Visit note: talking toy robot for a desk

The buyer is an importer who supplies a large toy chain and faces price talks every year. He wants electrical and fixing parts to be standard catalogue types, so that he can ask for new offers each time. Volume is 100,000 a year.

The product is a rechargeable chatbot robot for children from six. It listens, sends speech over Wi-Fi to a language model, answers aloud and lights its eyes in seven colours. Nothing moves by itself: the child poses it by hand and it stays put. The chain has settled the look: a stocky yellow robot with a dark face, black arms and large winged headphones with chrome-look trim. Children will pick it up by the headphones.

What they ask for:
- Standing with arms down, at most 150 mm high, 110 wide and 75 deep. Mass up to 180 g.
- Head turns at least 75° each way and waist 25°. Arms lift forward at least 110° from hanging, elbows bend 75°, legs swing forward 60°. Arms and legs also swing outward 15°.
- It stands unaided on an 8° slope.
- Two hours of talk per charge, at about 0.9 W average.
- Charging by USB-C, with 12.5 x 6.5 mm free for the plug's body, in rooms from 10 to 35 °C.
- One power and one function button.
- Toy abuse tests, 10 s each: 0.45 N m of twist at neck and waist; 90 N of pull on the headphones' band, an arm or a leg. Nothing may come off.
- The battery can't be reached without a tool.

The maker is a plastic toy moulder with hand assembly. Nobody solders on that line, and each bench has one screwdriver bit. Their toolroom builds side slides but no collapsing cores.

---

The tests shape this toy more than play does. Posing it takes a few hundredths of a newton metre; the abuse tests ask for 0.45 N m and 90 N. So every joint needs two separate things: something soft that holds a pose, and something solid that holds the limb.

**Everything electric goes in the head**

Two hours at 0.9 W is 1.8 Wh, or 0.49 Ah at 3.7 V. A standard 503035 pouch of 0.5 Ah would leave next to nothing for losses, so I take the 703035 of 0.7 Ah, 37 x 30 x 7 mm. Add a 28 mm loudspeaker and a board about 50 mm square, and something has to be large.

A large trunk would put the weight low, which helps standing. But the eyes stay in the head, so four wires would cross a neck that turns through 150° or more, and the line would have two electrical housings to build and test. I choose a large head, 77 mm wide and 72 high, over a trunk barely 40 wide. No wire crosses a joint. The price is a top-heavy figure, so the cell lies flat just above the neck and the soles are long.

The main board stands upright in the head's back shell. On its rear face are the USB-C socket and two tactile switches, opening into one recess 33 x 9.2 mm. The plug's body ends 6.25 mm from the middle and the buttons begin at 8.7, so they don't meet. A board screw below the socket takes the push of plug and thumbs. The loudspeaker is glued behind 37 holes of 2.3 mm.

The cell sits between foam pads that give as it swells, in a box closed toward the board; a block on the front shell shuts its mouth. A 300 mA charger reads the cell's thermistor and stops outside about 4 to 44 °C.

Two RGB lamps shine through milky polycarbonate eyes, with a black baffle to keep their light apart. The dark visor is polycarbonate too. Dye in the eyes would swallow some of the seven colours, so they have none.

**Joints that stay where a child leaves them**

The simplest friction joint is a tight plastic fit. But moulded sizes wander by about 0.05 mm, which is the whole of such a fit. An O-ring of 1.5 mm cord squeezed by 0.3 mm loses only a sixth to the same error. So each joint runs with clearance and an O-ring gives the drag: twelve rings in five catalogue sizes.

The hips need most. If the body leans right over, 130 g acting about 50 mm above them gives 0.13 x 9.81 x 0.05 = 64 mN m. I estimate 55 to 85 mN m for each hip, so the pair should hold; friction has to be measured.

Shoulders and hips are balls, since they turn and also swing outward. The socket's lip must clear the stem at 20° of swing and still catch the ball. A 9.2 mm ball on a 5.2 mm stem leaves 0.86 mm of catch all round; a 7 mm ball on that stem would leave 0.26. At the hips, 8.2 on 4.6 leaves 0.78. Such a socket is an undercut, and we have no collapsing cores, so chest and pelvis split fore and aft through the ball centres. Each half then draws freely.

Neck and waist share one acetal post. Moulding it in halves with the shells would let a twist pry them apart. As one piece it has a T-shaped foot whose flanks lie along the shells' draw, so torque pushes across the joint and not open. An 8.2 mm journal runs in the link above, and a lug stops the turn at 90° in the neck and 30° in the waist. At 0.45 N m the neck lug carries 0.45/0.0078 = 58 N. The waist lug meets its rib on a corner, with a lever of 6.6 mm, and carries 68 N.

The elbow is a tongue in a fork on a 2 mm steel rivet, and the wrist a headed peg trapped in the forearm.

**What a child pulls on**

On an arm, the shoulder stem sees 90 N over 19 mm², or 4.7 MPa. At the elbow, the rivet bears on two cheeks 1.3 mm thick: 90/(2 x 2 x 1.3) = 17 MPa, well under ABS's roughly 40 MPa. A pull on the fist also presses the straight elbow on its stop: the pin lies about 3.5 mm off the line from shoulder to fist, so the stop takes 90 x 0.0035 = 0.32 N m, and I estimate that it gives way near 0.9. The hip stem sees 90/14.6 = 6.2 MPa. Its socket is weaker, because the ball wedges at the lip; I estimate that it lets go near 112 N.

The headband shares its pull between two ears. Each has two 3 mm pegs, so 45/14.1 = 3.2 MPa in shear, plus a screw. The band bends first, at an estimated 160 N, and I thicken it by 0.8 mm at the crown. There is about 3.5 mm under its trim, so it is pinched front and back and not hooked with a finger.

**Shells, finish and moulds**

At 100,000 a year every plastic piece is injection moulded. Shells are ABS, which is tough, takes screws, welds and can be chrome plated for the headphone trim and face frame. Balls, thighs and posts are acetal, which slides well on ABS. Walls are 2 mm in the head, 2.5 in the chest and 1.5 at the arms' shoulder ends. Side slides core the balls and pegs, so that no thick lump sinks.

Snap-fits would close the head faster, but the battery must need a tool, so it has four screws. All 20 screws are 2 mm tapping screws with one recess, in three lengths. The arms are too slim for screw bosses beside their joints; their halves are welded ultrasonically.

**Building it and opening it again**

Boards arrive soldered, and every lead ends in a plug. The main board's three sockets have two, three and four poles, so none can be swapped.

Arms and legs are built first. Then, in a nest that carries the limbs, the pelvis closes on the hips and waist post, and the chest on the waist post, shoulders and neck post. The headphones, built as a unit, drop into the head front with the neck. Only the eye lead joins the head's two halves. It is about 115 mm long, so the two halves can lie side by side while it is plugged in. For service, four screws open the head and the cell slides out. The welded arms are replaced whole.

**Against the brief**

- Size: met, at 135 x 95 x 65 mm with the forearms hanging. With the elbows straight, the arms slope outward and span up to about 120 mm. That is over the 110, but the shoulders also swing 20° inward, which brings the span down to about 105 mm.
- Mass: met on estimate. Adding up the pieces comes to about 150 g. To be weighed.
- Ranges: neck 90°, waist 30°, shoulder 132° forward, hip 90° forward, and 20° outward for both arms and legs, all met. The elbow bends 90° with the arm raised. With the arm low, the fist can meet the leg sooner: at about 70° with the arm part-way forward, and at about 50° with it hanging and the fingers turned inward. There the 75° is missed. Clearing the leg would change the settled look, so I ask the buyer: is the full bend with a raised arm enough?
- Slope: about 11° by estimate. The toe edge is 13.5 mm ahead of the hips and the centre of mass about 71 mm up. To be tested.
- Two hours: met on estimate, to be tested. With a 0.5 Ah cell, 1.85 Wh/0.9 W is 2.06 h only if the last drop is used, and in steady talk I would expect about 1.7 h. Two hours take 0.5 x 2/1.7 = 0.59 Ah with nothing in hand for my guess. The 0.7 Ah cell should give 1.7 x 0.7/0.5 = 2.4 h.
- Charging: USB-C and plug room met. In a 35 °C room the cell may warm by only 9 °C before charging stops; to be tested. At 300 mA a full charge takes over 140 minutes.
- Buttons and tool-only battery: met.
- Twist: to be tested. The neck lug bends at its root with 58 x 2/5.6 = 21 MPa, where acetal yields near 65; the ribs that the lugs meet still have to be worked out. A headphone wing used as the handle yields at an estimated 0.48 N m, against 0.45. That is too close for a guess, so the 2.4 mm wing must be thickened before release.
- Pull: missed for an arm or a leg pulled down, otherwise to be tested. In a straight pull the hip has the least in hand, and under a lasting load I would trust these parts with only half as much. My sums for the stems take the pull straight outward; a pull down a limb also bends its stem, and that is the case to test first. An arm's elbow then hangs about 13 mm outside the socket: with the stem's section modulus of 13.7 mm³ that makes 90 x 13/13.7 = 85 MPa, where acetal yields near 65. A leg pulled down leans in until its rim meets the pelvis, about 5.6 mm below the ball's centre. Held by the foot, 8 mm outside that centre, it levers the ball out with 90 x 8/5.6 = 129 N, more than the 112 at which I expect it to let go. An arm can do the same once its collar meets the chest, 5.1 mm below its ball's centre: with the elbow 16 mm outside that centre, it levers with 90 x 16/5.1 = 282 N. Both joints need a larger ball in a thicker socket, and the shoulder a thicker stem right into the arm. The sockets have only about 1.2 mm of wall at their thinnest, so chest and pelvis must grow too; the chain must see the new shape, and the new joints must pass this downward pull before release.
- Seven colours: to be tested on a nearly flat cell, where the eyes' 5 V converter works hardest.
- Catalogue parts: met for cell, loudspeaker, switches, connectors, rings, rivets and screws. The radio module is the exception, since changing it means a new board layout, new software and a new radio approval. Distributors can still bid for the one type; will the buyer accept that?

It stands but does not sit; the calves are rounded. I accept that.

To the buyer: the model that follows still has the slim shoulder stems and the small balls and sockets of shoulders and hips. They hold up its release, because an arm or a leg could come off in a child's hand. So do the headphone wings, which are still 2.4 mm thick.

design.py (build123d, millimetres) builds the pieces and their assembly, and ends with product, the parts list, where each made piece names the folder of its shop programs. Its other words: bodies: what moves as one, the first standing still; joins: how the copies of a body hold; joints: a tree, each at 0 in the pose drawn; holds_by: the pair that keeps a setting, or hand, or load; flexible: thin and springy; stops: copies that meet at the end of a range; cables: drawn only; order: each copy with the way it comes from, and how far; show: about six seconds of the product at work; set: formed after fitting; yearly: how many are made in a year; spec: the ratings, loads, sizes and flows of such a product; drives: what moves each axis. Part 1 of 3:

FILE: design.py
"""N4 AI chatbot toy robot: a posable moulded figure with all its electronics in the head."""
import functools
import math

from build123d import *


# Skeleton: heights above the soles, and distances from the middle
EYE_Z = 89.5
NECK_Z = 54.9
SHOULDER_X, SHOULDER_Z = 16.9, 48.5
WAIST_Z = 36.4
HIP_X, HIP_Z = 8.2, 29.8
LEG_X = 20.4
ELBOW = (20, -7.2)  # from the shoulder, in the plane of the arm
ARM_DROP = 38  # slope of the upper arm at the elbow
FOREARM = 13

# Ranges and pose
NECK_TURN, WAIST_TURN, ELBOW_FOLD = 90, 30, 90
BALL_SWING = 20
SHOULDER_TURN = 132  # forward and back from hanging down; there the fist meets the head
ARM_FORWARD = {"left": 42, "right": 36}
ARM_BACK = 4
ELBOW_BEND = 41

# Moulding and fits
WALL, HEAD_WALL, CHEST_WALL, RIB = 1.5, 2, 2.5, 1.2
DRAFT, CORE_DRAFT, LEAD_IN = 1, 0.6, 30
PLAY = 0.1
RUN = 0.25  # play of a moulded bearing on its diameter
LINE_W, LINE_DEEP = 0.6, 0.3  # panel lines

# Each joint keeps its pose by an O-ring, squeezed 15 to 20%
CORD, GROOVE_W, GROOVE_DEEP = 1.5, 2, 1.15
SWIVEL_RING, WRIST_RING, ELBOW_RING, ELBOW_CORD = 8, 5, 3, 1
STRETCH = 0.1  # of a ring's bore on its seat
ELBOW_GLAND = (4.95, 0.8)  # across, and from the tongue to its floor

# Ball joints: ball, stem, bore and cord of the O-ring, and its seat behind the ball's centre
SHOULDER_BALL = (9.2, 5.2, 6, CORD, 1.3)
HIP_BALL = (8.2, 4.6, 4, 2, 1.05)

# Bosses for 2 mm tapping screws
SCREW_D, PILOT, CLEAR, BOSS, WELL, SLEEVE, FLOOR = 2, 1.6, 2.3, 4.4, 4.4, 6.6, 2
SPIGOT_D, SPIGOT_H = 4, 1.2

# Head, from the middle of the ears: x across, y up, z forward.
# A row is: z, half width, bottom, top, height of the widest line, fullness above it and below it.
HEAD_SEAM = (0, 38.3, -34.5, 37.1, -5.5, 2.45, 2.8)
FACE = (27, 27.8, -22.5, 24.7, -1, 2.8, 3.1)
HEAD_FRONT = (
    HEAD_SEAM,
    (5.5, 38.1, -34.3, 36.9, -5.4, 2.47, 2.82),
    (11, 37.5, -33.7, 36.1, -5, 2.5, 2.87),
    (16, 36.2, -32.2, 34.3, -4.2, 2.55, 2.92),
    (20.5, 34, -29.8, 31.7, -3.3, 2.6, 2.95),
    (24, 31.3, -26.6, 28.6, -2.2, 2.7, 3),
    FACE)
HEAD_BACK = (
    HEAD_SEAM,
    (-6, 37.8, -34.1, 36.6, -5.3, 2.42, 2.72),
    (-12, 36.6, -33, 35.4, -4.8, 2.4, 2.68),
    (-18, 34.6, -31.1, 33.4, -3.8, 2.37, 2.65),
    (-23, 31.9, -28.5, 30.9, -2.5, 2.34, 2.6),
    (-27, 28.4, -25.2, 28, -1, 2.3, 2.5),
    (-30.5, 23.4, -20, 24.2, 1.2, 2.2, 2.3),
    (-33, 17, -13.5, 20, 3.3, 2.1, 2.1))
FACE_Z, BACK_Z = FACE[0], HEAD_BACK[-1][0]
LIP, LIP_H = 0.9, 1.5
FACE_LINE = 1.3  # panel line round the frame
CHIN_STEP, CHIN_HALF = 1, 13  # it steps down under the chin
HEAD_LINES = (((17.3, 21), (22.5, 35)), ((22.4, -16), (30.5, -30)))
HEAD_SCREWS = ((23.5, 22), (-23.5, 22), (26, -20.5), (-26, -20.5))
HEAD_MEET = 10.5  # where the screw sleeves meet their bosses

# Face
FRAME_W, FRAME_H = 4, 2.2
FRAME_PEGS = ((25.5, 6), (-25.5, 6), (0, 22.7), (16, -19), (-16, -19))
STAKE_PEG, STAKE_HEAD, STAKE_H = 1.8, 3.2, 0.9
VISOR_R, VISOR_TOP, VISOR_WALL, FLANGE = 50, 32.2, 1.7, 1.2
FLANGE_INSET = 0.8
GATE_FLAT_Y = FACE[2] + FLANGE_INSET + 0.5  # a flat on the visor's flange keeps its gate clear of the head
BROW_LINES, BROW_SLOPE = ((7.9, 10.7), (6.7, 12.9)), 38  # half width and height of each; their ends rise to the rim
CHIN = ((-5, -1), (5, -1), (3.8, 1), (-3.8, 1))  # sunk panel of the visor, about its own middle
CHIN_DOWN, RELIEF = 18.3, 0.5
EYE_X, EYE_D, EYE_R, EYE_BULGE = 13.2, 13, 18, 0.9
EYE_SEAT, EYE_FLANGE = 24.9, 15.6
BAFFLE_Z, BAFFLE_T, BAFFLE_H = 15, 1.4, 18
EYE_SCREWS = ((30, 0), (-30, 0))

# Electronics
BOARD_T = 1.2
EYE_BOARD, EYE_TAB = (65, 15), (30, 20)  # the tab carries the 5 V converter, clear of the baffle
EYE_BOARD_Z = BAFFLE_Z - BAFFLE_T - BOARD_T
BOARD_D, BOARD_W, BOARD_H, BOARD_Z = 56, 50, 49.4, -18
TOP_SCREW, HOLDER_SCREWS, PORT_SCREW = (-19, 13), ((21, -9), (-21, -9)), (0, -25.2)
BOARD_SCREWS = (TOP_SCREW, *HOLDER_SCREWS, PORT_SCREW)
MIC, BOOT_D, BOOT_T, BOOT_SQUEEZE = (19, 13), 6.8, 2, 0.4
PORT_Y, PORT_Z, PORT_BAY = -18.5, -25.5, (33, 9.2)
USB_SHELL, USB_H = (8.94, 3.26), 7.5  # USB Type-C receptacle
BUTTONS = ((-11.5, PORT_Y), (11.5, PORT_Y))
BUTTON_D, BUTTON_H, SWITCH_H, SWITCH_TRAVEL = 5.6, 6, 4.3, 0.25
BUTTON_SKIRT, BUTTON_FLOAT = 0.2, 0.4  # the cap floats, so that no stack of tolerances holds a switch down
CELL_SOCKET, SPEAKER_SOCKET, EYE_SOCKET = (13.5, -6), (-20.5, 1), (17.5, 3)
SOCKET_PITCH, SOCKET_H, PLUG_H = 1.25, 4.2, 5.6  # Molex PicoBlade
WIRE_D = 0.9
SPEAKER_Y, SPEAKER_Z, SPEAKER_D, SPEAKER_OPEN = 3.3, -30, 28, 24
SPEAKER_TAGS = (1.35, -8.9, -3.9)
SPEAKER_BREAK = 11  # the rim of its seat breaks off beside the port bay, and the seat runs on into the bay's wall
GRILLE_HOLE, GRILLE_PITCH = 2.3, 3.5
CELL_L, CELL_W, CELL_T, CELL_BOARD = 37, 30, 7, 4
CELL_Y, CELL_Z, CELL_ROOM = -19, 2.4, 0.5  # free at each of its edges
PAD = (30, 16, 1)  # a soft foam pad on each face, squeezed by a quarter, gives as the cell swells
HOLDER_Z, HOLDER_DEEP, HOLDER_RIM = CELL_Z - CELL_W / 2 - CELL_ROOM, 32.6, RIB
HOLDER_COVE, HOLDER_ROUND = WALL / 2, 1.4  # the corners of its floor, inside and outside
HOLDER_BAY = (CELL_L / 2 + CELL_ROOM, CELL_T / 2 + 0.6)  # half width and half height at its closed end

# Headphones. Ear pieces: z outward from the ring's face, y up
EAR_X = 38.5
RING_R, RING_T, RING_NECK, RING_GROOVE = 16.3, 3.3, 5.5, 5.5
RING_CONE, EAR_SEAT_R, EAR_SEAT_Z = 0.5, RING_R + 0.15, -RING_T - PLAY / 2  # its coned back, and the rim of its seat in the head
CUP_R, CUP_H = 15.6, 9.2
CUP_DOME = ((CUP_R - 0.05, 0.9), (14.1, 3.9), (11.3, 6.8))  # the arc from its rim to its first step
YOKE_R, YOKE_T, YOKE_Y = 15.3, 3.1, 2.6
EAR_PEGS, EAR_PEG_D, EAR_LUG, EAR_SINK = (6, 10.6), 3, 4, 1
CUP_PEGS, CUP_PEG_D = ((6.2, -6.2), (-6.2, -6.2)), 4
WING_T, WING_KNEE, WING_TIP, WING_LEAN = 2.4, 13, 25.5, 2.3
BAND_PATH = ((40, 15), (38.7, 19.8), (36.1, 25.2), (31.9, 31), (26, 36.3), (15, 41.8), (0, 44))
BAND_W, BAND_T, BAND_CROWN = 10, 2.8, 0.8  # thicker by this at the crown, where it is lifted
BAND_NOTCHES = (0.06, 0.22, 0.37)  # along the band, from either end
BAND_PAD, BAND_PAD_T = (0.19, 0.32), 0.6
TRIM_SPAN, TRIM_W, TRIM_T, TRIM_PEGS = 0.175, 7.5, 1.1, (-9, 9)

# Swivel post of neck and waist, from the top of its collar
JOURNAL_D, JOURNAL_H, BEARING_H = SWIVEL_RING + 2 * STRETCH, 7.2, 6  # the O-ring lies between bearing and top flange
BEARING_SLOT = (2.7, 4.3)  # parts the bearing into two lands
COLLAR_D, COLLAR_H, THRUST_FALL = 12.2, 2.3, 0.1
POST_TOP, POST_CAP, POST_BORE = 11.6, 2, 3
POST_W, POST_NECK, POST_BAR, POST_FOOT, POST_FLANGE = 6, 7, 11, 4.3, 2  # its T-shaped foot
LUG_R, LUG_W = 9, 4.6

# Chest, from the shoulder axis, and pelvis, from the hip axis; rows as for the head, then the rise of the shoulders
CHEST_FRONT = (
    (0, 19.2, -12, 6.1, 1, 5, 2.45, 2.2),
    (4, 18.9, -11.85, 6, 1, 5, 2.45, 2.1),
    (8, 17.7, -11.1, 5.8, 0.6, 4.5, 2.5, 1.7),
    (11, 15.5, -9.8, 5.5, 0, 4, 2.55, 1),
    (13.3, 12.1, -8, 4.6, -0.6, 3.7, 2.7, 0.4),
    (14.6, 8.2, -6.1, 3.4, -1.2, 3.6, 3, 0))
CHEST_BACK = tuple((-0.85 * z, *rest) for z, *rest in CHEST_FRONT)
CHEST_END, CHEST_ROOM = 19.9, 12.7
CHEST_SCREWS = ((9.3, -2.4), (-9.3, -2.4))
CHEST_CORES = ((11.8, -6.5), (-11.8, -6.5))  # they thin the back under its screws
SCOOP_D, SCOOP_Y = 18, 13.5
CHEST_LINE_END, PELVIS_LINE_END = 8, 4.6  # the panel lines end square, so far before the seam
PANEL = ((-4.7, -4.6, 1.4), (4.7, -4.6, 1.4), (6.6, 2.2, 1.6), (-6.6, 2.2, 1.6))
PANEL_Z, PANEL_T, PANEL_PEGS = 14.2, 1.3, ((-2.8, -2.7), (2.8, -2.7))
PANEL_PEG_L = 2.2
PELVIS_FRONT = (
    (0, 8.7, -6.5, 6.5, 0, 6, 6),
    (2.5, 8.6, -6.4, 6.4, 0, 6, 6),
    (5, 8.4, -5.8, 5.8, 0, 6, 6),
    (7, 7.9, -4.5, 4.5, 0, 6, 6),
    (8.2, 7, -2.7, 2.7, 0, 6, 6))
PELVIS_BACK = tuple((-0.9 * z, *rest) for z, *rest in PELVIS_FRONT)
PELVIS_END, HIP_MOUTH = 10.4, 11
PELVIS_SCREWS, PELVIS_FLOOR = ((2.8, -3.3), (-2.8, -3.3)), 3
PELVIS_KEY = (-0.55, 0.55, -5.2, -1.2, 0.5)
PEG_D = 1.8

# Arms: x along the link, y to the outside of the bend, z along the elbow pin.
# A station of the upper arm is: x, y, slope, radius over the corners of its octagon.
ARM_ROOT, SHOULDER_HEX = 5.3, 2.85
STUD_COLLAR, STUD_COLLAR_T = 7.6, 0.75  # at shoulders and hips
UPPER_ARM = ((ARM_ROOT, 0.2, 0, 3.6), (5.45, 0.6, 0, 4.9), (6.1, 0.6, 0, 5.7), (10.3, 0.3, -14, 5.9),
             (10.55, 0, -14, 5.1), (14.8, -2.2, -32, 5.2), (15, -2.5, -32, 4.5), (18.7, -6, -ARM_DROP, 4.3))
UPPER_ARM_ROOM = ((ARM_ROOT + WALL, 0, 0, 3.5), (6.9, 0, 0, 3.85), (9, 0, 0, 3.85), (10.1, -0.1, -14, 3.3), (12.9, -1.5, -27, 3.2), (13.3, -1.7, -27, 1))
UPPER_ARM_PEGS = ((12.3, -1.2), (16.4, -1.3))
UPPER_ARM_WELDS = (((6.2, 5), (11, 4.8)), ((12, 3.8), (16.3, 1.5)), ((6.3, -4.45), (8.6, -4.55)), ((9.7, -4.3), (12.4, -5.5)), ((14.8, -3.6), (18.3, -6)))
RIDGE_H, TRAP_W, TRAP_DEEP = 0.4, 0.7, 0.15  # energy directors of the ultrasonic welds, and the grooves that take their melt
TONGUE_R, TONGUE_T = 2.8, 3.6
TONGUE_HEEL = ((-5, 0), (0, 0), (0, 4.6, 0.4), (-5, 3.2))  # about the elbow pin; it stops the straight arm
PIN_D, PIN_GRIP, PIN_HEAD, PIN_ROLL, PIN_HEAD_H = 2, 7.8, 3.6, 3, 0.6  # semi-tubular rivet 2 x 9
FOREARM_FORM = (-4, (-1.4, 4.35, 3), (6.5, 6.6, 16), (FOREARM - 0.25, 5.7, 1))  # the elbow end, then x, radius and blend along the barrel
FOREARM_PEGS = ((4.5, 2.8), (4.5, -2.8))
FOREARM_WELDS = (((3.4, 4.8), (12, 4.8)), ((3.4, -4.8), (12, -4.8)))
WRIST_D, WRIST_HEAD, WRIST_L, CUFF_WALL = 5.1, 7.4, 6.3, 1.8
FIST = ((0.6, 3.1, 1.6), (0.6, -3.8, 1.5), (2.9, -9.2, 1.5), (6.5, -9.8, 1.5), (9.5, -6.5, 1.5), (9.5, -2.2, 1.5), (4.8, 2.1, 3))
FIST_W = 9.4
GRIP = ((2.5, 1, 0.9), (2.5, -3, 1.5), (5.2, -8.4, 1.5), (7.8, -3.8, 1.5))
THUMB = ((1.6, -0.2, 0.9), (1.6, -3.5, 1.5), (4.4, -7.9, 0.9), (6.8, -6.7, 0.9), (4.6, -1, 1.5))

# Legs, from the seam on the floor: x outward, y backward, z up.
# A row is: z, inner side, outer side, front, back, y of the widest line.
LEG = ((2.5, -9.1, 9.1, -13.6, 15.4, 1.5), (6, -9.8, 9.8, -13.5, 16.6, 3), (11, -10.5, 10.5, -13.3, 17.3, 4.5),
       (16, -10.7, 10.2, -13.1, 16.5, 4), (21, -10.5, 8.9, -12.6, 14.5, 3), (26, -9.9, 6.8, -11.3, 12, 1.5),
       (30, -9.1, 4.6, -9.7, 9.9, 0.5), (35, -7.8, 1.8, -6.6, 7, 0))
LEG_FULL = (2.4, 2.7)
LEG_WALLS = (2.8, 2.8, 2.8, 2.8, 2.4, 1.7, WALL, WALL)  # at each row
SEAM_LINE, SEAM_KNEE, SEAM_LEAN = 0.3, 16, 9  # above the knee the seam leans inward with the leg
SEAM_GAP = 0.15  # the shells stay apart, so that their screws clamp tongue and tab
LEG_RIM = ((-13, 23.8), (-10, 24.4), (-8.4, 25.5), (-6.4, 28), (-3.4, 30.3), (0, 31.4), (3, 32.4), (12, 37))
LEG_RIM_RISE = 10  # the rim climbs toward the back
LEG_LINE = ((-14, 20.6), (-10.5, 19.8), (-7.5, 18.6), (-4, 18.3))
TOE_LINE = ((0, 2.4), (-7, 7.5), (-14, 9.3))
LEG_SCREWS = ((-2.6, 18.6), (3.5, 9.6))
SOLE_T = LEG[0][0]
CAP_D, BIG_CAP_D, CAP_T = 4.4, 5.8, 1.8
CAP_SEATS = {1: (7.3, 8.5), -1: (8.5, 8.5)}  # from the seam, outer and inner shell
THIGH = ((0, 4.2, 13.8, 7.5), (2.5, 4.4, 12.9, 6.7), (4.4, 4.9, 11.5, 5), (5.5, 5.8, 10.1, 2.9), (5.8, 6.8, 8.9, 1.3))  # z, x from, x to, half depth
TAB_T, TAB_W, TAB_EDGE, TONGUE_HOLE = 2.4, 11, 3, 2.1  # tongue of the thigh and tab of the foot
DOWEL_TIGHT = 0.06  # the tongue is pressed onto the inner shell's dowel


# ---------------------------------------------------------------- Shapes that the pieces share

def oval(z, x0, x1, y0, y1, mid, full_above, full_below, rise=0):
    """A face at height z that is widest at y = mid. Fullness 2 is an ellipse, 6 nearly a rectangle; rise lifts the upper corners."""
    points = []
    for k in range(32):
        u, v = math.cos(k * math.pi / 16), math.sin(k * math.pi / 16)
        full, high = (full_above, y1 - mid) if k < 16 else (full_below, mid - y0)
        r = (abs(u) ** full + abs(v) ** full) ** (-1 / full)
        points.append(Vector((x0 + x1 + (x1 - x0) * r * u) / 2, mid + (high + rise * (k < 16) * abs(r * u) ** 3) * r * v, z))
    points *= 2
    lean = [(8 * (points[k + 1] - points[k - 1]) - points[k + 2] + points[k - 2]) / 12 for k in range(40)]
    return Face(Wire([Edge.make_spline(points[k:k + 9], [lean[k], lean[k + 8]], parameters=list(range(9)), scale=False) for k in (4, 12, 20, 28)]))


def section(row, inset=0, z=None):
    depth, half, bottom, top, *form = row
    return oval(depth if z is None else z, inset - half, half - inset, bottom + inset, top - inset, *form)


def lofted(faces, ruled=False):
    return Solid.make_loft([face.outer_wire() for face in faces], ruled)


@functools.cache
def skin(rows, under=0):
    """The body of a half shell, or what lies so far under its surface; this runs a little past the seam."""
    if not under:
        return lofted([section(row) for row in rows])
    way = math.copysign(1, rows[-1][0])
    faces = [section(rows[0], under, -0.2 * way)]
    for before, row, after in zip(rows, rows[1:], rows[2:] + rows[-1:]):
        fall = (2 * (before[1] - after[1]) + before[3] - before[2] - after[3] + after[2]) / 4
        slope = math.atan2(fall, abs(after[0] - before[0]))
        across, along = (math.tan(math.pi / 4 - slope / 2), 1) if row is after else (math.cos(slope), math.sin(slope))
        faces.append(section(row, under * across, row[0] - way * under * along))
    return lofted(faces)


def outline(points, grow=0, z=0):
    """A face from corners (x, y) or (x, y, radius), listed anticlockwise, and grown all round."""
    corners = [Vector(p[0], p[1], z) for p in points]
    moved = []
    for before, corner, after in zip(corners[-1:] + corners, corners, corners[1:] + corners[:1]):
        a, b = ((q - p).normalized().cross(Vector(0, 0, 1)) for p, q in ((before, corner), (corner, after)))
        moved.append(corner + (a + b) * (grow / (1 + a.dot(b))))
    face = Face(Wire.make_polygon(moved))
    for point, corner in zip(points, moved):
        if len(point) > 2:
            face = face.fillet_2d(point[2] + grow, [face.vertices().sort_by_distance(corner)[0]])
    return face


def rectangle(x0, x1, y0, y1, *radius):
    (x0, x1), (y0, y1) = sorted((x0, x1)), sorted((y0, y1))
    return [(x, y, *radius) for x, y in ((x0, y0), (x1, y0), (x1, y1), (x0, y1))]


def polygon(radius, sides, start=0):
    return [(radius * math.cos(a), radius * math.sin(a)) for a in (math.radians(start + 360 * k / sides) for k in range(sides))]


def taper(length, draft=DRAFT):
    return abs(length) * math.tan(math.radians(draft))


def block(points, root, tip, draft=DRAFT, grow=0):
    """A rib, pad or pocket along z: the outline holds at its tip, and the draft widens it toward its root."""
    return lofted([outline(points, grow + taper(tip - root, draft), root), outline(points, grow, tip)], ruled=True)


def pin(at, d, root, tip, draft=CORE_DRAFT):
    """A boss, peg or cored hole along z: d holds at its tip, and the draft widens it toward its root."""
    plane = Plane((*at, root), x_dir=(0.8, 0.6, 0), z_dir=(0, 0, tip - root))
    if not draft:
        return Solid.make_cylinder(d / 2, abs(tip - root), plane)
    return Solid.make_cone(d / 2 + taper(tip - root, draft), d / 2, abs(tip - root), plane)


def lead_in(at, d, face, way):
    """A funnel, d across at a face, that guides a peg or the cord of an O-ring past an edge."""
    deep = 0.65 * d
    return pin(at, d - 2 * taper(deep, LEAD_IN), face - way * PLAY, face + way * deep, LEAD_IN)


def turned(points):
    """A body of revolution about z from corners (r, z) or (r, z, radius), listed anticlockwise."""
    return Solid.revolve(Plane.XZ * outline(points), 360, Axis.Z)


def ball(d, at=(0, 0, 0)):
    return Solid.make_sphere(d / 2, Plane(at, x_dir=(0, 0, -1), z_dir=(1, 0, 0)))


def ring_groove(d, z=0):
    """The groove for an O-ring round a journal on the z axis; its flanks have draft."""
    root, half = d / 2 - GROOVE_DEEP, GROOVE_W / 2
    return turned([(root, z - half + 0.05), (d / 2 + 0.2, z - half - 0.05), (d / 2 + 0.2, z + half + 0.05), (root, z + half - 0.05)])


def prism(face, z0, z1):
    return Solid.extrude(Pos(0, 0, z0 - face.center().Z) * face, (0, 0, z1 - z0))


def stripe(*points):
    """The plan of a panel line through the points."""
    path = Edge.make_spline([Vector(p) for p in points])
    sides = [[path @ (k / 8) + (path % (k / 8)).cross(Vector(0, 0, way * LINE_W / 2)) for k in range(9)] for way in (1, -1)]
    if len(points) == 2:
        return Face(Wire.make_polygon([sides[0][0], sides[0][-1], sides[1][-1], sides[1][0]]))
    ends = [Edge.make_line(sides[0][k], sides[1][k]) for k in (0, -1)]
    return Face(Wire([ends[0], Edge.make_spline(sides[0]), ends[1], Edge.make_spline(sides[1])]))


def both_sides(shape):
    return [shape, shape.mirror(Plane.YZ)]


def mirrored(piece, plane=Plane.YZ):
    with BuildPart() as other:
        add(piece)
        mirror(about=plane, mode=Mode.REPLACE)
    return other.part


def screw_well(at, face, mouth, floor=FLOOR):
    """A well for a screw's head, and the hole through its floor to the face where the shells meet."""
    way = math.copysign(1, mouth - face)
    return [pin(at, WELL, mouth, face + way * floor), pin(at, CLEAR, face + way * (floor + 1), face - way, 0)]


def within(feature, rows, wall):
    """A boss or rib, ended in the middle of the shell's wall."""
    outside = prism(outline(rectangle(-60, 60, -60, 60)), 0, 2 * rows[-1][0]) - skin(rows, wall / 2)
    return feature - outside


UPRIGHT = Rot(-90, 0, 0)  # turns z into a shell's y
OUTWARD = {1: Rot(0, 90, 0), -1: Rot(0, -90, 0)}  # turns z into +x or -x


# ---------------------------------------------------------------- Head

def ear_seats(grow=0):
    """The coned seat of each ear ring, and the hexagonal hole that keys its neck."""
    r, floor = EAR_SEAT_R + grow, EAR_SEAT_Z - grow
    seat = turned([(0, floor - RING_CONE), (r, floor), (r, 4), (0, 4)]) + prism(outline(polygon(RING_NECK, 6, 30), PLAY + grow), -RING_GROOVE - 1, -1)
    return [Pos(side * EAR_X, 0) * OUTWARD[side] * seat for side in (1, -1)]


def head_shell(rows):
    way, neck = math.copysign(1, rows[-1][0]), NECK_Z - EYE_Z
    with BuildPart() as room:
        add(skin(rows, HEAD_WALL))
        add(both_sides(block(rectangle(EAR_X - RING_GROOVE, 45, -RING_R - WALL, RING_R + WALL), 30 * way, -way)), mode=Mode.SUBTRACT)
        add(block(rectangle(-10, 10, -40, neck + BEARING_H), 30 * way, -way, CORE_DRAFT), mode=Mode.SUBTRACT)
        add(bearing_slot(neck, 12.5 if way > 0 else -9))
        if way > 0:  # the ledge that backs the visor
            add(prism(section(HEAD_SEAM), FACE_Z - FLANGE - HEAD_WALL, FACE_Z), mode=Mode.SUBTRACT)
    with BuildPart() as shell:
        loft([section(row) for row in rows])
        add(thrust_pad(neck, way))
        add(room.part, mode=Mode.SUBTRACT)
        add([*ear_seats(), post_bearing(neck)], mode=Mode.SUBTRACT)
    return shell.part


def lip_gaps(grow=0):
    """The lip and its rebate break off at the ears and at the neck."""
    return [prism(outline(corners, grow), -5, 5) for corners in (rectangle(-45, 45, -RING_R - 3, RING_R + 3), rectangle(-12, 12, -40, -25))]


def tie_rib(at, root, tip):
    """A rib from a boss out to the wall."""
    return Pos(at) * Rot(0, 0, math.degrees(math.atan2(at[1], at[0]))) * block(rectangle(1.5, 12, -0.5, 0.5), root, tip, CORE_DRAFT)


def make_head_front():
    brow, chin = HEAD_LINES[0], FACE[2] - FACE_LINE
    step = [(6 - CHIN_HALF, chin - 6), (CHIN_HALF - 6, chin - 6), (CHIN_HALF + 6, chin + 6), (-CHIN_HALF - 6, chin + 6)]
    with BuildSketch() as ring:  # panel lines: one round cheeks and chin, and one from each corner of the face
        for grow, mode in ((LINE_W, Mode.ADD), (0, Mode.SUBTRACT)):
            add(section(FACE, -FACE_LINE - grow, 0), mode=mode)
            add(section(FACE, -FACE_LINE - CHIN_STEP - grow, 0) & outline(step, grow), mode=mode)
            if grow:
                add(outline([*brow, *((-x, y) for x, y in brow[::-1])]), mode=Mode.SUBTRACT)
                add([face for line in HEAD_LINES for face in both_sides(stripe(*line))])
    with BuildPart() as lines:
        add(prism(ring.sketch.face(), 6, FACE_Z))
        add(skin(HEAD_FRONT, LINE_DEEP), mode=Mode.SUBTRACT)
    mouth, floor = HOLDER_Z + HOLDER_DEEP, CELL_Y - HOLDER_BAY[1] - taper(HOLDER_DEEP, CORE_DRAFT) + 2 * PLAY
    with BuildPart() as fittings:
        stop = rectangle(-12, 12, floor, CELL_Y, 1)  # a blunt plug shuts the cell holder and steadies its mouth
        loft([outline(stop, grow, z) for grow, z in ((-0.5, CELL_Z + CELL_W / 2 + CELL_ROOM), (0, mouth - 0.7), (0.1, FACE_Z))], ruled=True)
        add([block(rectangle(x - 3, x + 3, floor + 1.5, CELL_Y - 1.5), mouth - 2, FACE_Z - FLANGE - HEAD_WALL) for x in (-7.3, 0, 7.3)], mode=Mode.SUBTRACT)
        for at in HEAD_SCREWS:
            add([pin(at, BOSS, FACE_Z, HEAD_MEET), tie_rib(at, FACE_Z, HEAD_MEET + 1)])
        for x, y in EYE_SCREWS:
            add(block(rectangle(x - math.copysign(BOSS / 2, x), 1.4 * x, y - BOSS / 2, y + BOSS / 2, 2), FACE_Z, BAFFLE_Z, CORE_DRAFT))
        add(ear_seats(PLAY), mode=Mode.SUBTRACT)
    with BuildPart() as lip:
        loft([section(HEAD_SEAM, LIP + PLAY), section(HEAD_SEAM, LIP + PLAY + 0.03, -LIP_H)])
        loft([section(HEAD_SEAM, 2 * LIP + PLAY + 0.05), section(HEAD_SEAM, 2 * LIP + PLAY + 0.02, -LIP_H)], mode=Mode.SUBTRACT)
        add(lip_gaps(0.5), mode=Mode.SUBTRACT)
    with BuildPart() as head:
        add(head_shell(HEAD_FRONT))
        add(lines.part, mode=Mode.SUBTRACT)
        add(within(fittings.part, HEAD_FRONT, HEAD_WALL))
        add(lip.part)
        add(prism(section(FACE, FRAME_W), FACE_Z - FLANGE - HEAD_WALL - 0.5, FACE_Z + 1), mode=Mode.SUBTRACT)  # face window
        extrude(section(FACE, FLANGE_INSET - PLAY), amount=FLANGE, both=True, mode=Mode.SUBTRACT)  # rebate for the visor's flange
        add([pin(at, STAKE_PEG + 0.2, FACE_Z + 1, FACE_Z - FLANGE - HEAD_WALL - 0.1, 0) for at in FRAME_PEGS], mode=Mode.SUBTRACT)
        add([pin(at, PILOT - 0.15, HEAD_MEET, HEAD_MEET + 10) for at in HEAD_SCREWS], mode=Mode.SUBTRACT)
        add([pin(at, PILOT - 0.05, BAFFLE_Z, BAFFLE_Z + 6.5) for at in EYE_SCREWS], mode=Mode.SUBTRACT)
    return head.part


def port_bay(grow=0):
    """The recess for the charging plug and the buttons."""
    w, h = PORT_BAY
    return block(rectangle(-w / 2, w / 2, PORT_Y - h / 2, PORT_Y + h / 2, 4), BACK_Z - 2, PORT_Z + grow, 2, grow)


def make_head_back():
    root, neck, pipe = BACK_Z - 1, NECK_Z - EYE_Z, BOARD_Z - BOOT_T + BOOT_SQUEEZE
    with BuildPart() as fittings:
        for at in HEAD_SCREWS:
            add([pin(at, SLEEVE, root, HEAD_MEET), tie_rib(at, root, -LIP_H - 1)])
        add([pin(at, BOSS, root, BOARD_Z) for at in (TOP_SCREW, *HOLDER_SCREWS)])
        add(block(rectangle(-BOSS / 2, BOSS / 2, -36, PORT_SCREW[1] + BOSS / 2, 2), root, BOARD_Z, CORE_DRAFT))
        add(pin(MIC, BOSS, root, pipe))
        add(block(rectangle(-PORT_BAY[0] / 2 - WALL, PORT_BAY[0] / 2 + WALL, -40, PORT_Y + PORT_BAY[1] / 2 + WALL, 5), root, PORT_Z + HEAD_WALL, 2))
        add(both_sides(block(rectangle(6.6, LUG_R, neck + BEARING_H - 1, neck + JOURNAL_H + POST_CAP - 0.3), -26, -LUG_W / 2 - 0.05)))  # stops of the neck lug
        rim_break = rectangle(-SPEAKER_BREAK / 2, SPEAKER_BREAK / 2, PORT_Y, SPEAKER_Y)
        add(pin((0, SPEAKER_Y), SPEAKER_D + 2.8, root, SPEAKER_Z + 1.4) - block(rim_break, SPEAKER_Z + 2, SPEAKER_Z))
        add(block(rim_break, root, SPEAKER_Z))
    with BuildPart() as rebate:
        loft([section(HEAD_SEAM, LIP - 0.03, 0.1), section(HEAD_SEAM, LIP + 0.02, -LIP_H - PLAY)])
        extrude(section(HEAD_SEAM, HEAD_WALL + 0.4), amount=3, both=True, mode=Mode.SUBTRACT)
        add(lip_gaps(), mode=Mode.SUBTRACT)
    with BuildPart() as head:
        add(head_shell(HEAD_BACK))
        add(rebate.part, mode=Mode.SUBTRACT)
        add(within(fittings.part, HEAD_BACK, HEAD_WALL))
        add(port_bay(), mode=Mode.SUBTRACT)
        add([pin((0, SPEAKER_Y), SPEAKER_D + 0.3, SPEAKER_Z + 2, SPEAKER_Z, 2),
             pin((0, SPEAKER_Y), SPEAKER_OPEN, SPEAKER_Z + 1, BACK_Z + HEAD_WALL, 2)], mode=Mode.SUBTRACT)
        with BuildSketch(Plane.XY.offset(root)):  # grille
            with Locations((0, SPEAKER_Y)):
                Circle(GRILLE_HOLE / 2)
                for ring in (1, 2, 3):
                    with PolarLocations(ring * GRILLE_PITCH, 6 * ring):
                        Circle(GRILLE_HOLE / 2)
        extrude(amount=HEAD_WALL + 1.5, mode=Mode.SUBTRACT)
        with BuildSketch(Plane.XY.offset(PORT_Z)):
            with Locations((0, PORT_Y)):
                SlotOverall(USB_SHELL[0] + 0.7, USB_SHELL[1] + 0.7)  # USB Type-C receptacle
            with Locations(*BUTTONS):
                Circle(BUTTON_D / 2 + 0.15)
        extrude(amount=HEAD_WALL, mode=Mode.SUBTRACT)
        for at in HEAD_SCREWS:
            add(screw_well(at, HEAD_MEET, root), mode=Mode.SUBTRACT)
        add([pin(at, PILOT - 0.1, BOARD_Z, BOARD_Z - (5.5 if at is PORT_SCREW else 10)) for at in BOARD_SCREWS], mode=Mode.SUBTRACT)
        add(pin(MIC, 1.3, root, pipe), mode=Mode.SUBTRACT)  # sound pipe
    return head.part


def face_frame(staked):
    grip = HEAD_WALL + FLANGE
    tail = STAKE_H * (STAKE_HEAD / STAKE_PEG) ** 2
    with BuildPart() as frame:
        loft([section(FACE, inset, z) for inset, z in ((0.1, 0), (0.25, 1), (0.9, FRAME_H - 0.5), (1.3, FRAME_H - 0.45), (1.7, FRAME_H))], ruled=True)
        loft([section(FACE, inset, z) for inset, z in ((FRAME_W, 0), (FRAME_W - 0.1, 1.3), (FRAME_W - 1.3, FRAME_H))], ruled=True, mode=Mode.SUBTRACT)
        length = grip if staked else grip + tail
        add([pin(at, STAKE_PEG - 2 * taper(length - grip, CORE_DRAFT), 0, -length) for at in FRAME_PEGS])
        if staked:
            with BuildSketch(Plane.XY.offset(-grip)):
                with Locations(*FRAME_PEGS):
                    Circle(STAKE_HEAD / 2)
            extrude(amount=-STAKE_H)
    return frame.part


def make_face_frame():
    return face_frame(staked=True)


def visor_dome(under=0):
    return ball(2 * (VISOR_R - under), (0, 0, VISOR_TOP - VISOR_R))


def brow_line(half, y):
    top = FACE[3]
    wide = half + taper(top - y, BROW_SLOPE)
    corners = [(-half, y), (half, y), (wide, top), (-wide, top)]
    return prism(outline(corners, LINE_W / 2), EYE_SEAT, VISOR_TOP) - prism(outline(corners, -LINE_W / 2), 0, 2 * VISOR_TOP)


def make_visor():
    seat, ledge = FACE_Z - HEAD_WALL, FACE_Z - FLANGE
    crest = FACE_Z + FRAME_H - 0.5
    eyes = [(side * EYE_X, 0) for side in (1, -1)]
    chin = Pos(0, 0, VISOR_TOP - VISOR_R) * Rot(CHIN_DOWN, 0, 0) * Pos(0, 0, VISOR_R - RELIEF)
    with BuildPart() as relief:
        add([brow_line(*line) for line in BROW_LINES])
        add(prism(section(FACE, FRAME_W + 1.8), seat, VISOR_TOP + 1), mode=Mode.INTERSECT)
        add(chin * block(CHIN, 1, -0.5, 35, -0.35))
        add([pin(at, EYE_D + 2 * RELIEF, VISOR_TOP, seat) for at in eyes])  # a groove rims each eye
        add(visor_dome(RELIEF), mode=Mode.SUBTRACT)
    with BuildPart() as visor:
        add(prism(section(FACE, FLANGE_INSET), ledge, FACE_Z))  # flange: it lies on the head's ledge, under the frame
        with BuildSketch(Plane.XY.offset(FACE_Z)):  # the gate's flat, and notches for the frame's pegs
            add(outline(rectangle(-FACE[1], FACE[1], FACE[2], GATE_FLAT_Y)))
            for x, y in FRAME_PEGS:
                SlotCenterPoint((1.05 * x, 1.05 * y), (x, y), STAKE_PEG + 0.2)
        extrude(amount=-FLANGE, mode=Mode.SUBTRACT)
        loft([section(FACE, FRAME_W + gap, z) for gap, z in ((2 * PLAY, seat - FLANGE), (PLAY, ledge), (2 * PLAY, crest))], ruled=True)
        loft([section(FACE, FRAME_W + 1.8, seat + 0.5), section(FACE, FRAME_W + 1, crest)], mode=Mode.SUBTRACT)
        add(prism(section(FACE, FRAME_W + 0.6), seat, VISOR_TOP + 1) & visor_dome())
        add(relief.part, mode=Mode.SUBTRACT)
        hollow = lofted([section(FACE, FRAME_W + 1.6, seat - 2), section(FACE, FRAME_W + 1.8, VISOR_TOP)]) & visor_dome(VISOR_WALL)
        add(hollow - [pin(at, EYE_FLANGE, VISOR_TOP, EYE_SEAT) for at in eyes], mode=Mode.SUBTRACT)
        add([pin(at, EYE_D + PLAY, seat - 2, VISOR_TOP) for at in eyes], mode=Mode.SUBTRACT)
    return visor.part


def eye_dome(under=0):
    """The left eye's lens leans with the visor."""
    reach = VISOR_R + EYE_BULGE - EYE_R
    lean = math.asin(EYE_X / VISOR_R)
    return ball(2 * (EYE_R - under), (reach * math.sin(lean) - EYE_X, 0, VISOR_TOP - VISOR_R + reach * math.cos(lean) - EYE_SEAT))


def make_eye_diffuser():
    with BuildPart() as eye:
        add(pin((0, 0), EYE_D - 0.15, 0, 9) & eye_dome())
        add(pin((0, 0), EYE_FLANGE - 0.1, -FLANGE, 0, 2))
        add(block(rectangle(-7.5, -6.2, -1, 1), -FLANGE, -FLANGE - 1.2))  # key
        add(pin((0, 0), EYE_D - 3, -FLANGE, 9, DRAFT) & eye_dome(1.4), mode=Mode.SUBTRACT)
    return eye.part


def make_light_baffle():
    high = EYE_SEAT - FLANGE - BAFFLE_Z
    with BuildPart() as baffle:
        with BuildSketch():
            RectangleRounded(EYE_BOARD[0], BAFFLE_H, 7)
            RectangleRounded(9.8, 4, 1, mode=Mode.SUBTRACT)  # clears the socket's pins
            with Locations(*EYE_SCREWS):
                Circle(CLEAR / 2, mode=Mode.SUBTRACT)
        extrude(amount=-BAFFLE_T)
        for side in (1, -1):
            add(pin((side * EYE_X, 0), EYE_FLANGE - 0.6, 0, high, DRAFT))
            add(pin((side * EYE_X, 0), EYE_D - 0.6, -BAFFLE_T, high, DRAFT), mode=Mode.SUBTRACT)
        add(block(rectangle(-8, 8, -1.1, 1.1), high, high - 1.5), mode=Mode.SUBTRACT)  # notches for the diffusers' keys
    return baffle.part


def make_button_cap():
    flange = BOARD_Z - SWITCH_H - PORT_Z - HEAD_WALL - BUTTON_FLOAT
    with BuildPart() as cap:
        with BuildSketch(Plane.XZ):
            add(outline([(0.9, 0), (2.1, 0), (2.3, -BUTTON_SKIRT), (BUTTON_D / 2 + 1, -BUTTON_SKIRT), (BUTTON_D / 2 + 0.95, flange), (BUTTON_D / 2, flange),
                         (BUTTON_D / 2 - 0.05, flange + BUTTON_H, 0.7), (0, flange + BUTTON_H), (0, flange + BUTTON_H - WALL), (0.85, flange + BUTTON_H - WALL)]))
        revolve(axis=Axis.Z)
    return cap.part


def make_microphone_boot():
    bore = (BOSS - BOOT_SQUEEZE) / 2  # it is stretched over the sound pipe
    with BuildPart() as boot:
        with BuildSketch(Plane.XZ):
            Polygon((0.8, 0), (bore, 0), (bore + 0.03, -1.5), (BOOT_D / 2, -1.5), (BOOT_D / 2 - 0.1, BOOT_T), (0.8, BOOT_T), align=None)
        revolve(axis=Axis.Z)
    return boot.part


def make_cell_holder():
    """A box, shut toward the main board, that hangs on two of its screws; the cell slides in from the front."""
    w, h = HOLDER_BAY
    bay, wall = rectangle(-w, w, CELL_Y - h, CELL_Y + h, 1), HOLDER_RIM + taper(HOLDER_DEEP, CORE_DRAFT)
    x, y = HOLDER_SCREWS[0]
    floor, box = outline(bay, wall + taper(HOLDER_DEEP, CORE_DRAFT)), block(bay, 0, HOLDER_DEEP, CORE_DRAFT, wall)
    with BuildPart() as lugs:  # cut from a flange that blends into the box
        extrude(outline(rectangle(-2 * w, 2 * w, 2 * CELL_Y, 0)), amount=-WALL)
        add(box)
        fillet(faces().filter_by(Plane.XY).sort_by(Axis.Z)[1].inner_wires()[0].edges(), HOLDER_COVE)
        with BuildSketch():
            add(both_sides(outline([(x - 3.5, CELL_Y), (w, CELL_Y), (w, CELL_Y + h), (x + 2.6, y - 3, 2), (x + 2.6, y + 2.6, 2.4), (x - 3.5, y + 2.6, 1)])))
        extrude(amount=WALL, both=True, mode=Mode.INTERSECT)
    with BuildPart() as pocket:
        add(block(bay, HOLDER_DEEP + 1, 0, CORE_DRAFT))
        fillet(edges().group_by(Axis.Z)[0], HOLDER_COVE)
    with BuildPart() as holder:
        extrude(floor, amount=-WALL)
        fillet(edges().group_by(Axis.Z)[0], HOLDER_ROUND)
        add(box)
        add(lugs.part)
        gusset = [outline(rectangle(x - 3.3, x - 2.3, CELL_Y + h + 0.6, top), grow, z) for top, grow, z in ((y + 1, 0.15, 0), (CELL_Y + h + 1.2, 0, 14))]
        add(both_sides(lofted(gusset, ruled=True)))
        add([pin(at, BOSS, -WALL, BOARD_Z + BOARD_T - HOLDER_Z) for at in HOLDER_SCREWS])
        add(pocket.part, mode=Mode.SUBTRACT)
        add([pin(at, CLEAR, 1, -4) for at in HOLDER_SCREWS], mode=Mode.SUBTRACT)
    return holder.part


def make_cell_pad():
    with BuildPart() as pad:
        with BuildSketch():
            RectangleRounded(PAD[0], PAD[1], 2)
        extrude(amount=PAD[2])
    return pad.part


def make_main_board():
    with BuildPart() as board:
        with BuildSketch():
            Circle(BOARD_D / 2)
            Rectangle(BOARD_W, BOARD_H, mode=Mode.INTERSECT)
            x, y = PORT_SCREW  # this screw takes the push of plug and buttons
            add(outline([(x - 2.5, y - 2.8, 2), (x + 2.5, y - 2.8, 2), (x + 7, y + 2), (x - 7, y + 2)]))
            with Locations(*BOARD_SCREWS):
                Circle(1.1, mode=Mode.SUBTRACT)
            with Locations(MIC):
                Circle(0.25, mode=Mode.SUBTRACT)
        extrude(amount=BOARD_T)
    return board.part


def make_eye_board():
    with BuildPart() as board:
        with BuildSketch():
            RectangleRounded(*EYE_BOARD, 5)
            add(outline(rectangle(-EYE_TAB[0] / 2, EYE_TAB[0] / 2, 0, EYE_TAB[1], 2)))
            fillet([vertices().sort_by_distance((side * EYE_TAB[0] / 2, EYE_BOARD[1] / 2))[0] for side in (1, -1)], 1)
            with Locations(*EYE_SCREWS):
                Circle(1.1, mode=Mode.SUBTRACT)
        extrude(amount=BOARD_T)
    return board.part


# ---------------------------------------------------------------- Headphones

def make_ear_ring():
    flange = -RING_GROOVE - PLAY
    with BuildPart() as ring:
        with BuildSketch(Plane.XZ):
            add(outline([(0, -RING_T - RING_CONE), (RING_R, -RING_T), (RING_R - 0.1, 0, 0.6), (RING_R - 2.4, 0), (RING_R - 2.6, -WALL), (4.6, -WALL), (4.4, 0), (0, 0)]))
            add(outline([(0, flange - WALL), (7.9, flange - WALL, 0.4), (8, flange - 0.2), (0, flange + 0.15)]))
        revolve(axis=Axis.Z)
        with BuildSketch(Plane.XY.offset(flange - 0.5)):
            RegularPolygon(RING_NECK, 6, rotation=30)
        extrude(amount=RING_GROOVE - RING_T + 1)
        add([block(rectangle(-3.3, 3.3, 0, RING_R - 1.6), -RING_T + 0.5, 0), *(pin(at, CUP_PEG_D + 2 * RIB, -RING_T + 0.5, 0) for at in CUP_PEGS)])
        add(pin((0, 0), PILOT - 0.1, 0, flange - WALL), mode=Mode.SUBTRACT)
        for at, d in (*(((0, y), EAR_PEG_D) for y in EAR_PEGS), *((at, CUP_PEG_D) for at in CUP_PEGS)):
            add([pin(at, d + PLAY / 2, 0, -RING_T - 0.55), lead_in(at, d + 0.5, 0, -1)], mode=Mode.SUBTRACT)
    return ring.part


def cup_notch(grow=0):
    """The upper half of the cup is cut back over the band's yoke and the wing."""
    return block(rectangle(-20, 20, YOKE_Y, 20), -1, YOKE_T + WING_T + grow, grow=grow)


def cup_inside():
    """All that lies under the middle of the cup's wall."""
    return turned([(0, -RING_T), (CUP_R - 0.7, -RING_T), (CUP_R - 0.7, 0.7), (13.5, 3.1), (10.6, 5.6), (5.7, CUP_H - 0.7), (0, CUP_H - 0.7)])


def make_ear_cup():
    with BuildPart() as cup:
        with BuildSketch(Plane.XZ):
            with BuildLine():
                Line((CUP_R, 0), CUP_DOME[0])
                ThreePointArc(*CUP_DOME)
                Polyline(CUP_DOME[-1], (10.7, 6.8), (10.5, 7.2), (8.6, 8), (8.1, 8), (7.9, 8.4), (6.5, 8.8), (6.1, CUP_H), (0, CUP_H),
                         (0, CUP_H - WALL), (5.4, CUP_H - WALL), (10.1, 5))
                ThreePointArc((10.1, 5), (12.8, 2.7), (CUP_R - WALL, 0))
                Line((CUP_R - WALL, 0), (CUP_R, 0))
            make_face()
        revolve(axis=Axis.Z)
        add(cup_notch(), mode=Mode.SUBTRACT)
        for at in CUP_PEGS:  # hollow pegs, glued into the ring
            add(pin(at, CUP_PEG_D - 0.05, CUP_H, 0.2 - RING_T) & cup_inside())
            add(pin(at, CUP_PEG_D - 2.2, -RING_T, 4.5), mode=Mode.SUBTRACT)
    return cup.part


def ear_lug():
    """The eye of wing and yoke, which one screw clamps to the ring; the cup then covers it."""
    return outline([(-EAR_LUG, -EAR_LUG + 0.2, 2.5), (0, -EAR_LUG), (EAR_LUG, -EAR_LUG + 0.2, 2.5), (EAR_LUG, EAR_LUG), (-EAR_LUG, EAR_LUG)])


def wing_face(z):
    """Across the wing, as (y, z): flat under the cup, leaning outward above it."""
    return [(-EAR_LUG - 1, z), (WING_KNEE, z), (WING_TIP + 1, z + WING_LEAN)]


def wing_layer(z0, z1):
    return Plane.YZ * prism(outline(wing_face(z0) + wing_face(z1)[::-1]), -20, 20)


def make_left_wing():
    root = YOKE_Y + PLAY
    with BuildPart() as wing:
        with BuildSketch():
            with BuildLine():
                ThreePointArc((-13.8, root), (-7, 15), (6.6, WING_TIP - 0.3))
                ThreePointArc((6.6, WING_TIP - 0.3), (8.4, WING_TIP - 0.2), (9.3, WING_TIP - 1.6))
                Line((9.3, WING_TIP - 1.6), (10.8, 9))
                RadiusArc((10.8, 9), (13.8, root), 14)
                Line((13.8, root), (-13.8, root))
            make_face()
            add(ear_lug())
            Circle(CLEAR / 2, mode=Mode.SUBTRACT)
            with Locations(*[(0, y) for y in EAR_PEGS]):
                Circle((EAR_PEG_D + PLAY) / 2, mode=Mode.SUBTRACT)
        extrude(amount=WING_T + WING_LEAN + 1)
        add(wing_layer(0, WING_T), mode=Mode.INTERSECT)
        panel = prism(outline([(-3.5, 14.5, 0.5), (8.2, 13.6, 0.5), (7.3, 23.4, 0.5)]), 0, 9)
        add(panel & wing_layer(WING_T - LINE_DEEP, WING_T + 1), mode=Mode.SUBTRACT)
        add(pin((0, 0), WELL, WING_T + 1, WING_T - EAR_SINK), mode=Mode.SUBTRACT)
    return wing.part


def make_right_wing():
    return mirrored(make_left_wing())


def band_plane(t):
    """Square to the band at t of its length: x forward, y outward."""
    path = Edge.make_spline([Vector(p) for p in (*BAND_PATH, *((-x, y) for x, y in BAND_PATH[-2::-1]))])
    return Plane(path @ t, x_dir=(0, 0, 1), z_dir=path % t)


def along_band(corners, t0, t1, steps=20):
    places = [t0 + (t1 - t0) * k / steps for k in range(steps + 1)]
    return lofted([band_plane(t) * outline([(x, y - (y < 0) * BAND_CROWN * math.sin(math.pi * t) ** 2) for x, y in corners]) for t in places])


def make_headband():
    w, t = BAND_W / 2, BAND_T / 2
    half = [(0, -t), (w - 0.5, 0.1 - t), (w, 0.6 - t), (w, t - 0.9), (w - 1.2, t - 0.3), (w - 2.2, t - 0.25), (w - 2.4, t - 0.05)]
    section_ = half + [(0, t)] + [(-x, y) for x, y in half[:0:-1]]
    lean = taper(YOKE_R)
    with BuildPart() as yoke:  # the half disc that lies between ring and wing
        with BuildSketch():
            Circle(YOKE_R)
            add(outline([(-6.5, 10), (6.5, 10), (6, 16.4, 0.8), (0, 16.6), (-6, 16.4, 0.8)]))
            Polygon((-20, YOKE_Y + 0.45), (0, YOKE_Y + PLAY), (20, YOKE_Y + 0.45), (20, 20), (-20, 20), align=None, mode=Mode.INTERSECT)
            add(ear_lug())
            Circle(CLEAR / 2, mode=Mode.SUBTRACT)
        extrude(amount=YOKE_T)
        with BuildSketch(Plane.XZ):
            Polygon((-16, lean), (0, 0), (16, lean), (16, YOKE_T - lean), (0, YOKE_T), (-16, YOKE_T - lean), align=None)
        extrude(amount=20, both=True, mode=Mode.INTERSECT)
        add([pin((0, y), EAR_PEG_D, 0.2 - RING_T, YOKE_T + WING_T - PLAY, 0) for y in EAR_PEGS])
    with BuildPart() as band:
        add(along_band(section_, 0, 1))
        pad = [(w - 1.2, 0.08 - t - BAND_PAD_T), (w - 0.7, 0.5 - t)]  # pads under the band, on either side of the trim
        add(both_sides(along_band([(0, -t - BAND_PAD_T), *pad, *[(-x, y) for x, y in pad[::-1]]], *BAND_PAD, 5)))
        for place in (*BAND_NOTCHES, *(1 - t for t in BAND_NOTCHES)):
            with Locations(band_plane(place)):
                with GridLocations(BAND_W, 1, 2, 1):
                    Box(0.8, 2 * BAND_T, 0.8, mode=Mode.SUBTRACT)
        add([Pos(side * EAR_X, 0) * OUTWARD[side] * yoke.part for side in (1, -1)])
        add([UPRIGHT * pin((x, 0), PEG_D, BAND_PATH[-1][1] - 3.9, BAND_PATH[-1][1] - 1, 0) for x in TRIM_PEGS])
    return band.part

def make_headband_trim():
    w, top = TRIM_W / 2, -BAND_T / 2 - 0.08
    half = [(w - 0.5, top - TRIM_T + 0.07), (w, top - TRIM_T + 0.5), (w, top - 0.05)]
    with BuildPart() as trim:
        add(along_band([(0, top - TRIM_T), *half, (0, top), *[(-x, y) for x, y in half[::-1]]], 0.5 - TRIM_SPAN, 0.5 + TRIM_SPAN, 8))
        add([UPRIGHT * pin((x, 0), PEG_D + PLAY, 30, 50, 0) for x in TRIM_PEGS], mode=Mode.SUBTRACT)
    return trim.part


# ---------------------------------------------------------------- Trunk

def post_foot(reach, neck=POST_NECK / 2, grow=0):
    """A T with its bar fore and aft. It is a taper fit in both shells, and its flanks lie along their draw, so that no load prises them apart."""
    front = rectangle(-POST_W / 2, POST_W / 2, -POST_FOOT - POST_FLANGE, -1.6)
    with BuildPart() as foot:
        loft([outline(front, grow - taper(z, CORE_DRAFT), z) for z in (-reach, 0, reach)], ruled=True)
        for way in (1, -1):
            add(block(rectangle(-POST_W, POST_W, grow - POST_FOOT, 0), way * (reach + 1), way * (neck + grow), CORE_DRAFT), mode=Mode.SUBTRACT)
    return foot.part


def collar_underside(grow=0):
    return [(0, -COLLAR_H - 0.1 - grow), (4.8, -COLLAR_H + 0.1 - grow), (COLLAR_D / 2 + grow, -1.3 - grow)]


def make_swivel_post():
    """Neck and waist: its foot is keyed in the link below. The O-ring under its top flange presses the link above onto the collar."""
    top = JOURNAL_H + POST_CAP
    with BuildPart() as post:
        with BuildSketch(Plane.XZ):  # collar, journal and top flange; the faces are coned for draft
            add(outline([*collar_underside(), (COLLAR_D / 2, -THRUST_FALL, 0.3), (JOURNAL_D / 2, 0), (JOURNAL_D / 2, JOURNAL_H, 0.4),
                         (POST_TOP / 2, JOURNAL_H + 0.05), (POST_TOP / 2, top - 0.2, 0.6), (0, top)]))
        revolve(axis=Axis.Z)
        add(UPRIGHT.inverse() * post_foot(POST_BAR / 2))
        add(UPRIGHT * block(rectangle(-LUG_W / 2, LUG_W / 2, -top + 0.25, -JOURNAL_H - 0.15), -4.5, -LUG_R))  # stop lug
        add(pin((0, 0), POST_BORE, top + 1, -POST_FOOT - POST_FLANGE - 1), mode=Mode.SUBTRACT)
    return post.part


def post_seat(y, reach, grow=0):
    """The room for a swivel post's collar and foot in the link below it."""
    rim = COLLAR_D / 2 + PLAY + grow
    collar = turned([*collar_underside(grow), (rim, -1.1), (rim, 1), (0, 1.3)])
    return Pos(0, y) * (UPRIGHT * collar + post_foot(reach, POST_NECK / 2 + PLAY / 2, grow))


def thrust_pad(y, way):
    """Half of the face on which the link above lies on a post's collar."""
    r, rim = JOURNAL_D / 2, COLLAR_D / 2
    return Solid.revolve(outline([(r, y), (rim, y - THRUST_FALL), (rim, y + WALL), (r, y + WALL)]), 180, Axis((0, 0, 0), (0, -way, 0)))


def bearing_slot(y, reach):
    return block(rectangle(-8, 8, y + BEARING_SLOT[0], y + BEARING_SLOT[1], 0.6), -math.copysign(PLAY, reach), reach, CORE_DRAFT)


def post_bearing(y, grow=0):
    """The bore for a swivel post's journal in the link above it; its upper edges are ramped to pass under the O-ring."""
    r, ramp = (JOURNAL_D + 2 * PLAY) / 2 + grow, 0.35
    bore = UPRIGHT * turned([(0, -1.3), (r, -1), (r, BEARING_H - ramp), (r + 2 * ramp, BEARING_H + ramp), (0, BEARING_H + ramp)])
    edge = Plane.YZ * prism(outline([(BEARING_H - 0.3, 0), (BEARING_H + 0.2, -0.9), (BEARING_H + 0.2, 0.9)]), -POST_TOP / 2, POST_TOP / 2)
    return Pos(0, y) * (bore + edge)


def ball_stud(joint, collar, end):
    """Ball, stem and collar along x. The ball is whole where it bears; its O-ring sits on a spigot behind the equator."""
    d, stem, bore, cord, seat = joint
    spigot = (bore + STRETCH) / 2
    back, front = (-seat + 0.05, math.sqrt(d * d / 4 - (seat - 0.05) ** 2)), (math.sqrt(d * d - stem * stem) / 2, stem / 2)
    with BuildPart() as stud:
        with BuildSketch():
            with BuildLine():
                Polyline(front, (collar - 0.3, stem / 2), (collar, stem / 2 + 0.3), (collar + 0.05, STUD_COLLAR / 2), (end - 0.12, STUD_COLLAR / 2), (end, 0),
                         (-seat - cord - 0.1, 0), (-seat - cord, spigot - 0.3), (0.3 - seat - cord, spigot), (-seat, spigot), back)
                RadiusArc(back, front, d / 2)
            make_face()
        revolve(axis=Axis.X)
    return stud.part


def ball_ring(joint):
    """Where a ball's O-ring lies."""
    *_, cord, seat = joint
    return Pos(-seat - cord / 2, 0) * OUTWARD[1]


def ball_seats(joint, x, way, grow=0):
    """Both sockets. The O-ring presses the ball against the lip, and the flared mouth stops the stem; funnels at the seam guide the ring in."""
    d, stem, bore, cord, seat = joint
    r, lip_angle = d / 2 + PLAY, math.asin(stem / d) + math.radians(BALL_SWING)
    lip_x, lip_r = d / 2 * math.cos(lip_angle), d / 2 * math.sin(lip_angle)
    centre, flat = lip_x - math.sqrt(r * r - lip_r * lip_r), r - 0.35
    lip, floor = (lip_x, lip_r + grow), (centre - flat, math.sqrt(r * r - flat * flat) + grow)
    with BuildPart() as socket:
        with BuildSketch(Plane(origin=(0, 0, 0), x_dir=(1, 0, 0), z_dir=(0, way, 0))):
            with BuildLine():
                Polyline(lip, (lip_x + 1.5, lip[1] + taper(1.5, BALL_SWING)), (lip_x + 1.7, 0), (floor[0] - 0.05, 0), floor)
                RadiusArc(floor, lip, r)
            make_face()
        revolve(axis=Axis.X)
        add([lead_in((-seat - cord / 2, side * (bore + STRETCH + cord) / 2), cord + PLAY, 0, way) for side in (1, -1)])
    return both_sides(Pos(x, 0) * socket.part)


def chest_shell(rows):
    way = math.copysign(1, rows[-1][0])
    neck, waist = NECK_Z - SHOULDER_Z, WAIST_Z - SHOULDER_Z
    x, y = CHEST_SCREWS[0]
    with BuildPart() as room:
        add(skin(rows, CHEST_WALL))
        add(block(rectangle(-CHEST_ROOM, CHEST_ROOM, -20, 20), -way, 15 * way, CORE_DRAFT), mode=Mode.INTERSECT)
        add(block(rectangle(-7.2, 7.2, neck - POST_FOOT + 0.6, 10), 15 * way, -way), mode=Mode.SUBTRACT)
        add(block(rectangle(-POST_W / 2 - WALL, POST_W / 2 + WALL, neck - POST_FOOT - POST_FLANGE - RIB, 10, 1), 15 * way, -way, CORE_DRAFT), mode=Mode.SUBTRACT)
        add(block(rectangle(-9.5, 9.5, -15, waist + BEARING_H), 15 * way, -way, CORE_DRAFT), mode=Mode.SUBTRACT)
        if way > 0:  # screw bosses tied to the sockets, and the ribs that the waist lug meets
            turn = math.radians(WAIST_TURN)
            stop = LUG_R * math.sin(turn) + LUG_W / 2 * math.cos(turn) + 0.05
            add([pin(at, BOSS, 15, -1) for at in CHEST_SCREWS], mode=Mode.SUBTRACT)
            add(both_sides(block(rectangle(x, 16, y - 1, y + 1), 15, -1, CORE_DRAFT)), mode=Mode.SUBTRACT)
            add(both_sides(block(rectangle(stop, stop + 2, -12, waist + JOURNAL_H + POST_CAP), 15, 4)), mode=Mode.SUBTRACT)
        else:  # screw sleeves
            add(both_sides(block(rectangle(x - SLEEVE / 2, 18, -12, y + SLEEVE / 2, 2.8), -15, 1, CORE_DRAFT)), mode=Mode.SUBTRACT)
    with BuildPart() as shell:
        add([skin(rows), thrust_pad(waist, way)])
        with BuildSketch():  # shoulder bosses
            add(both_sides(outline([(16, 0), (CHEST_END + 0.2, 0), (CHEST_END - 0.1, 5.7, 0.8), (16, 5.9)])))
        revolve(axis=Axis((0, 0, 0), (way, 0, 0)), revolution_arc=180)
        add([room.part, bearing_slot(waist, 0.5 * rows[-1][0])], mode=Mode.SUBTRACT)
        add([post_seat(neck, abs(rows[-1][0]) - 3), post_bearing(waist), *ball_seats(SHOULDER_BALL, SHOULDER_X, way)], mode=Mode.SUBTRACT)
    return shell.part
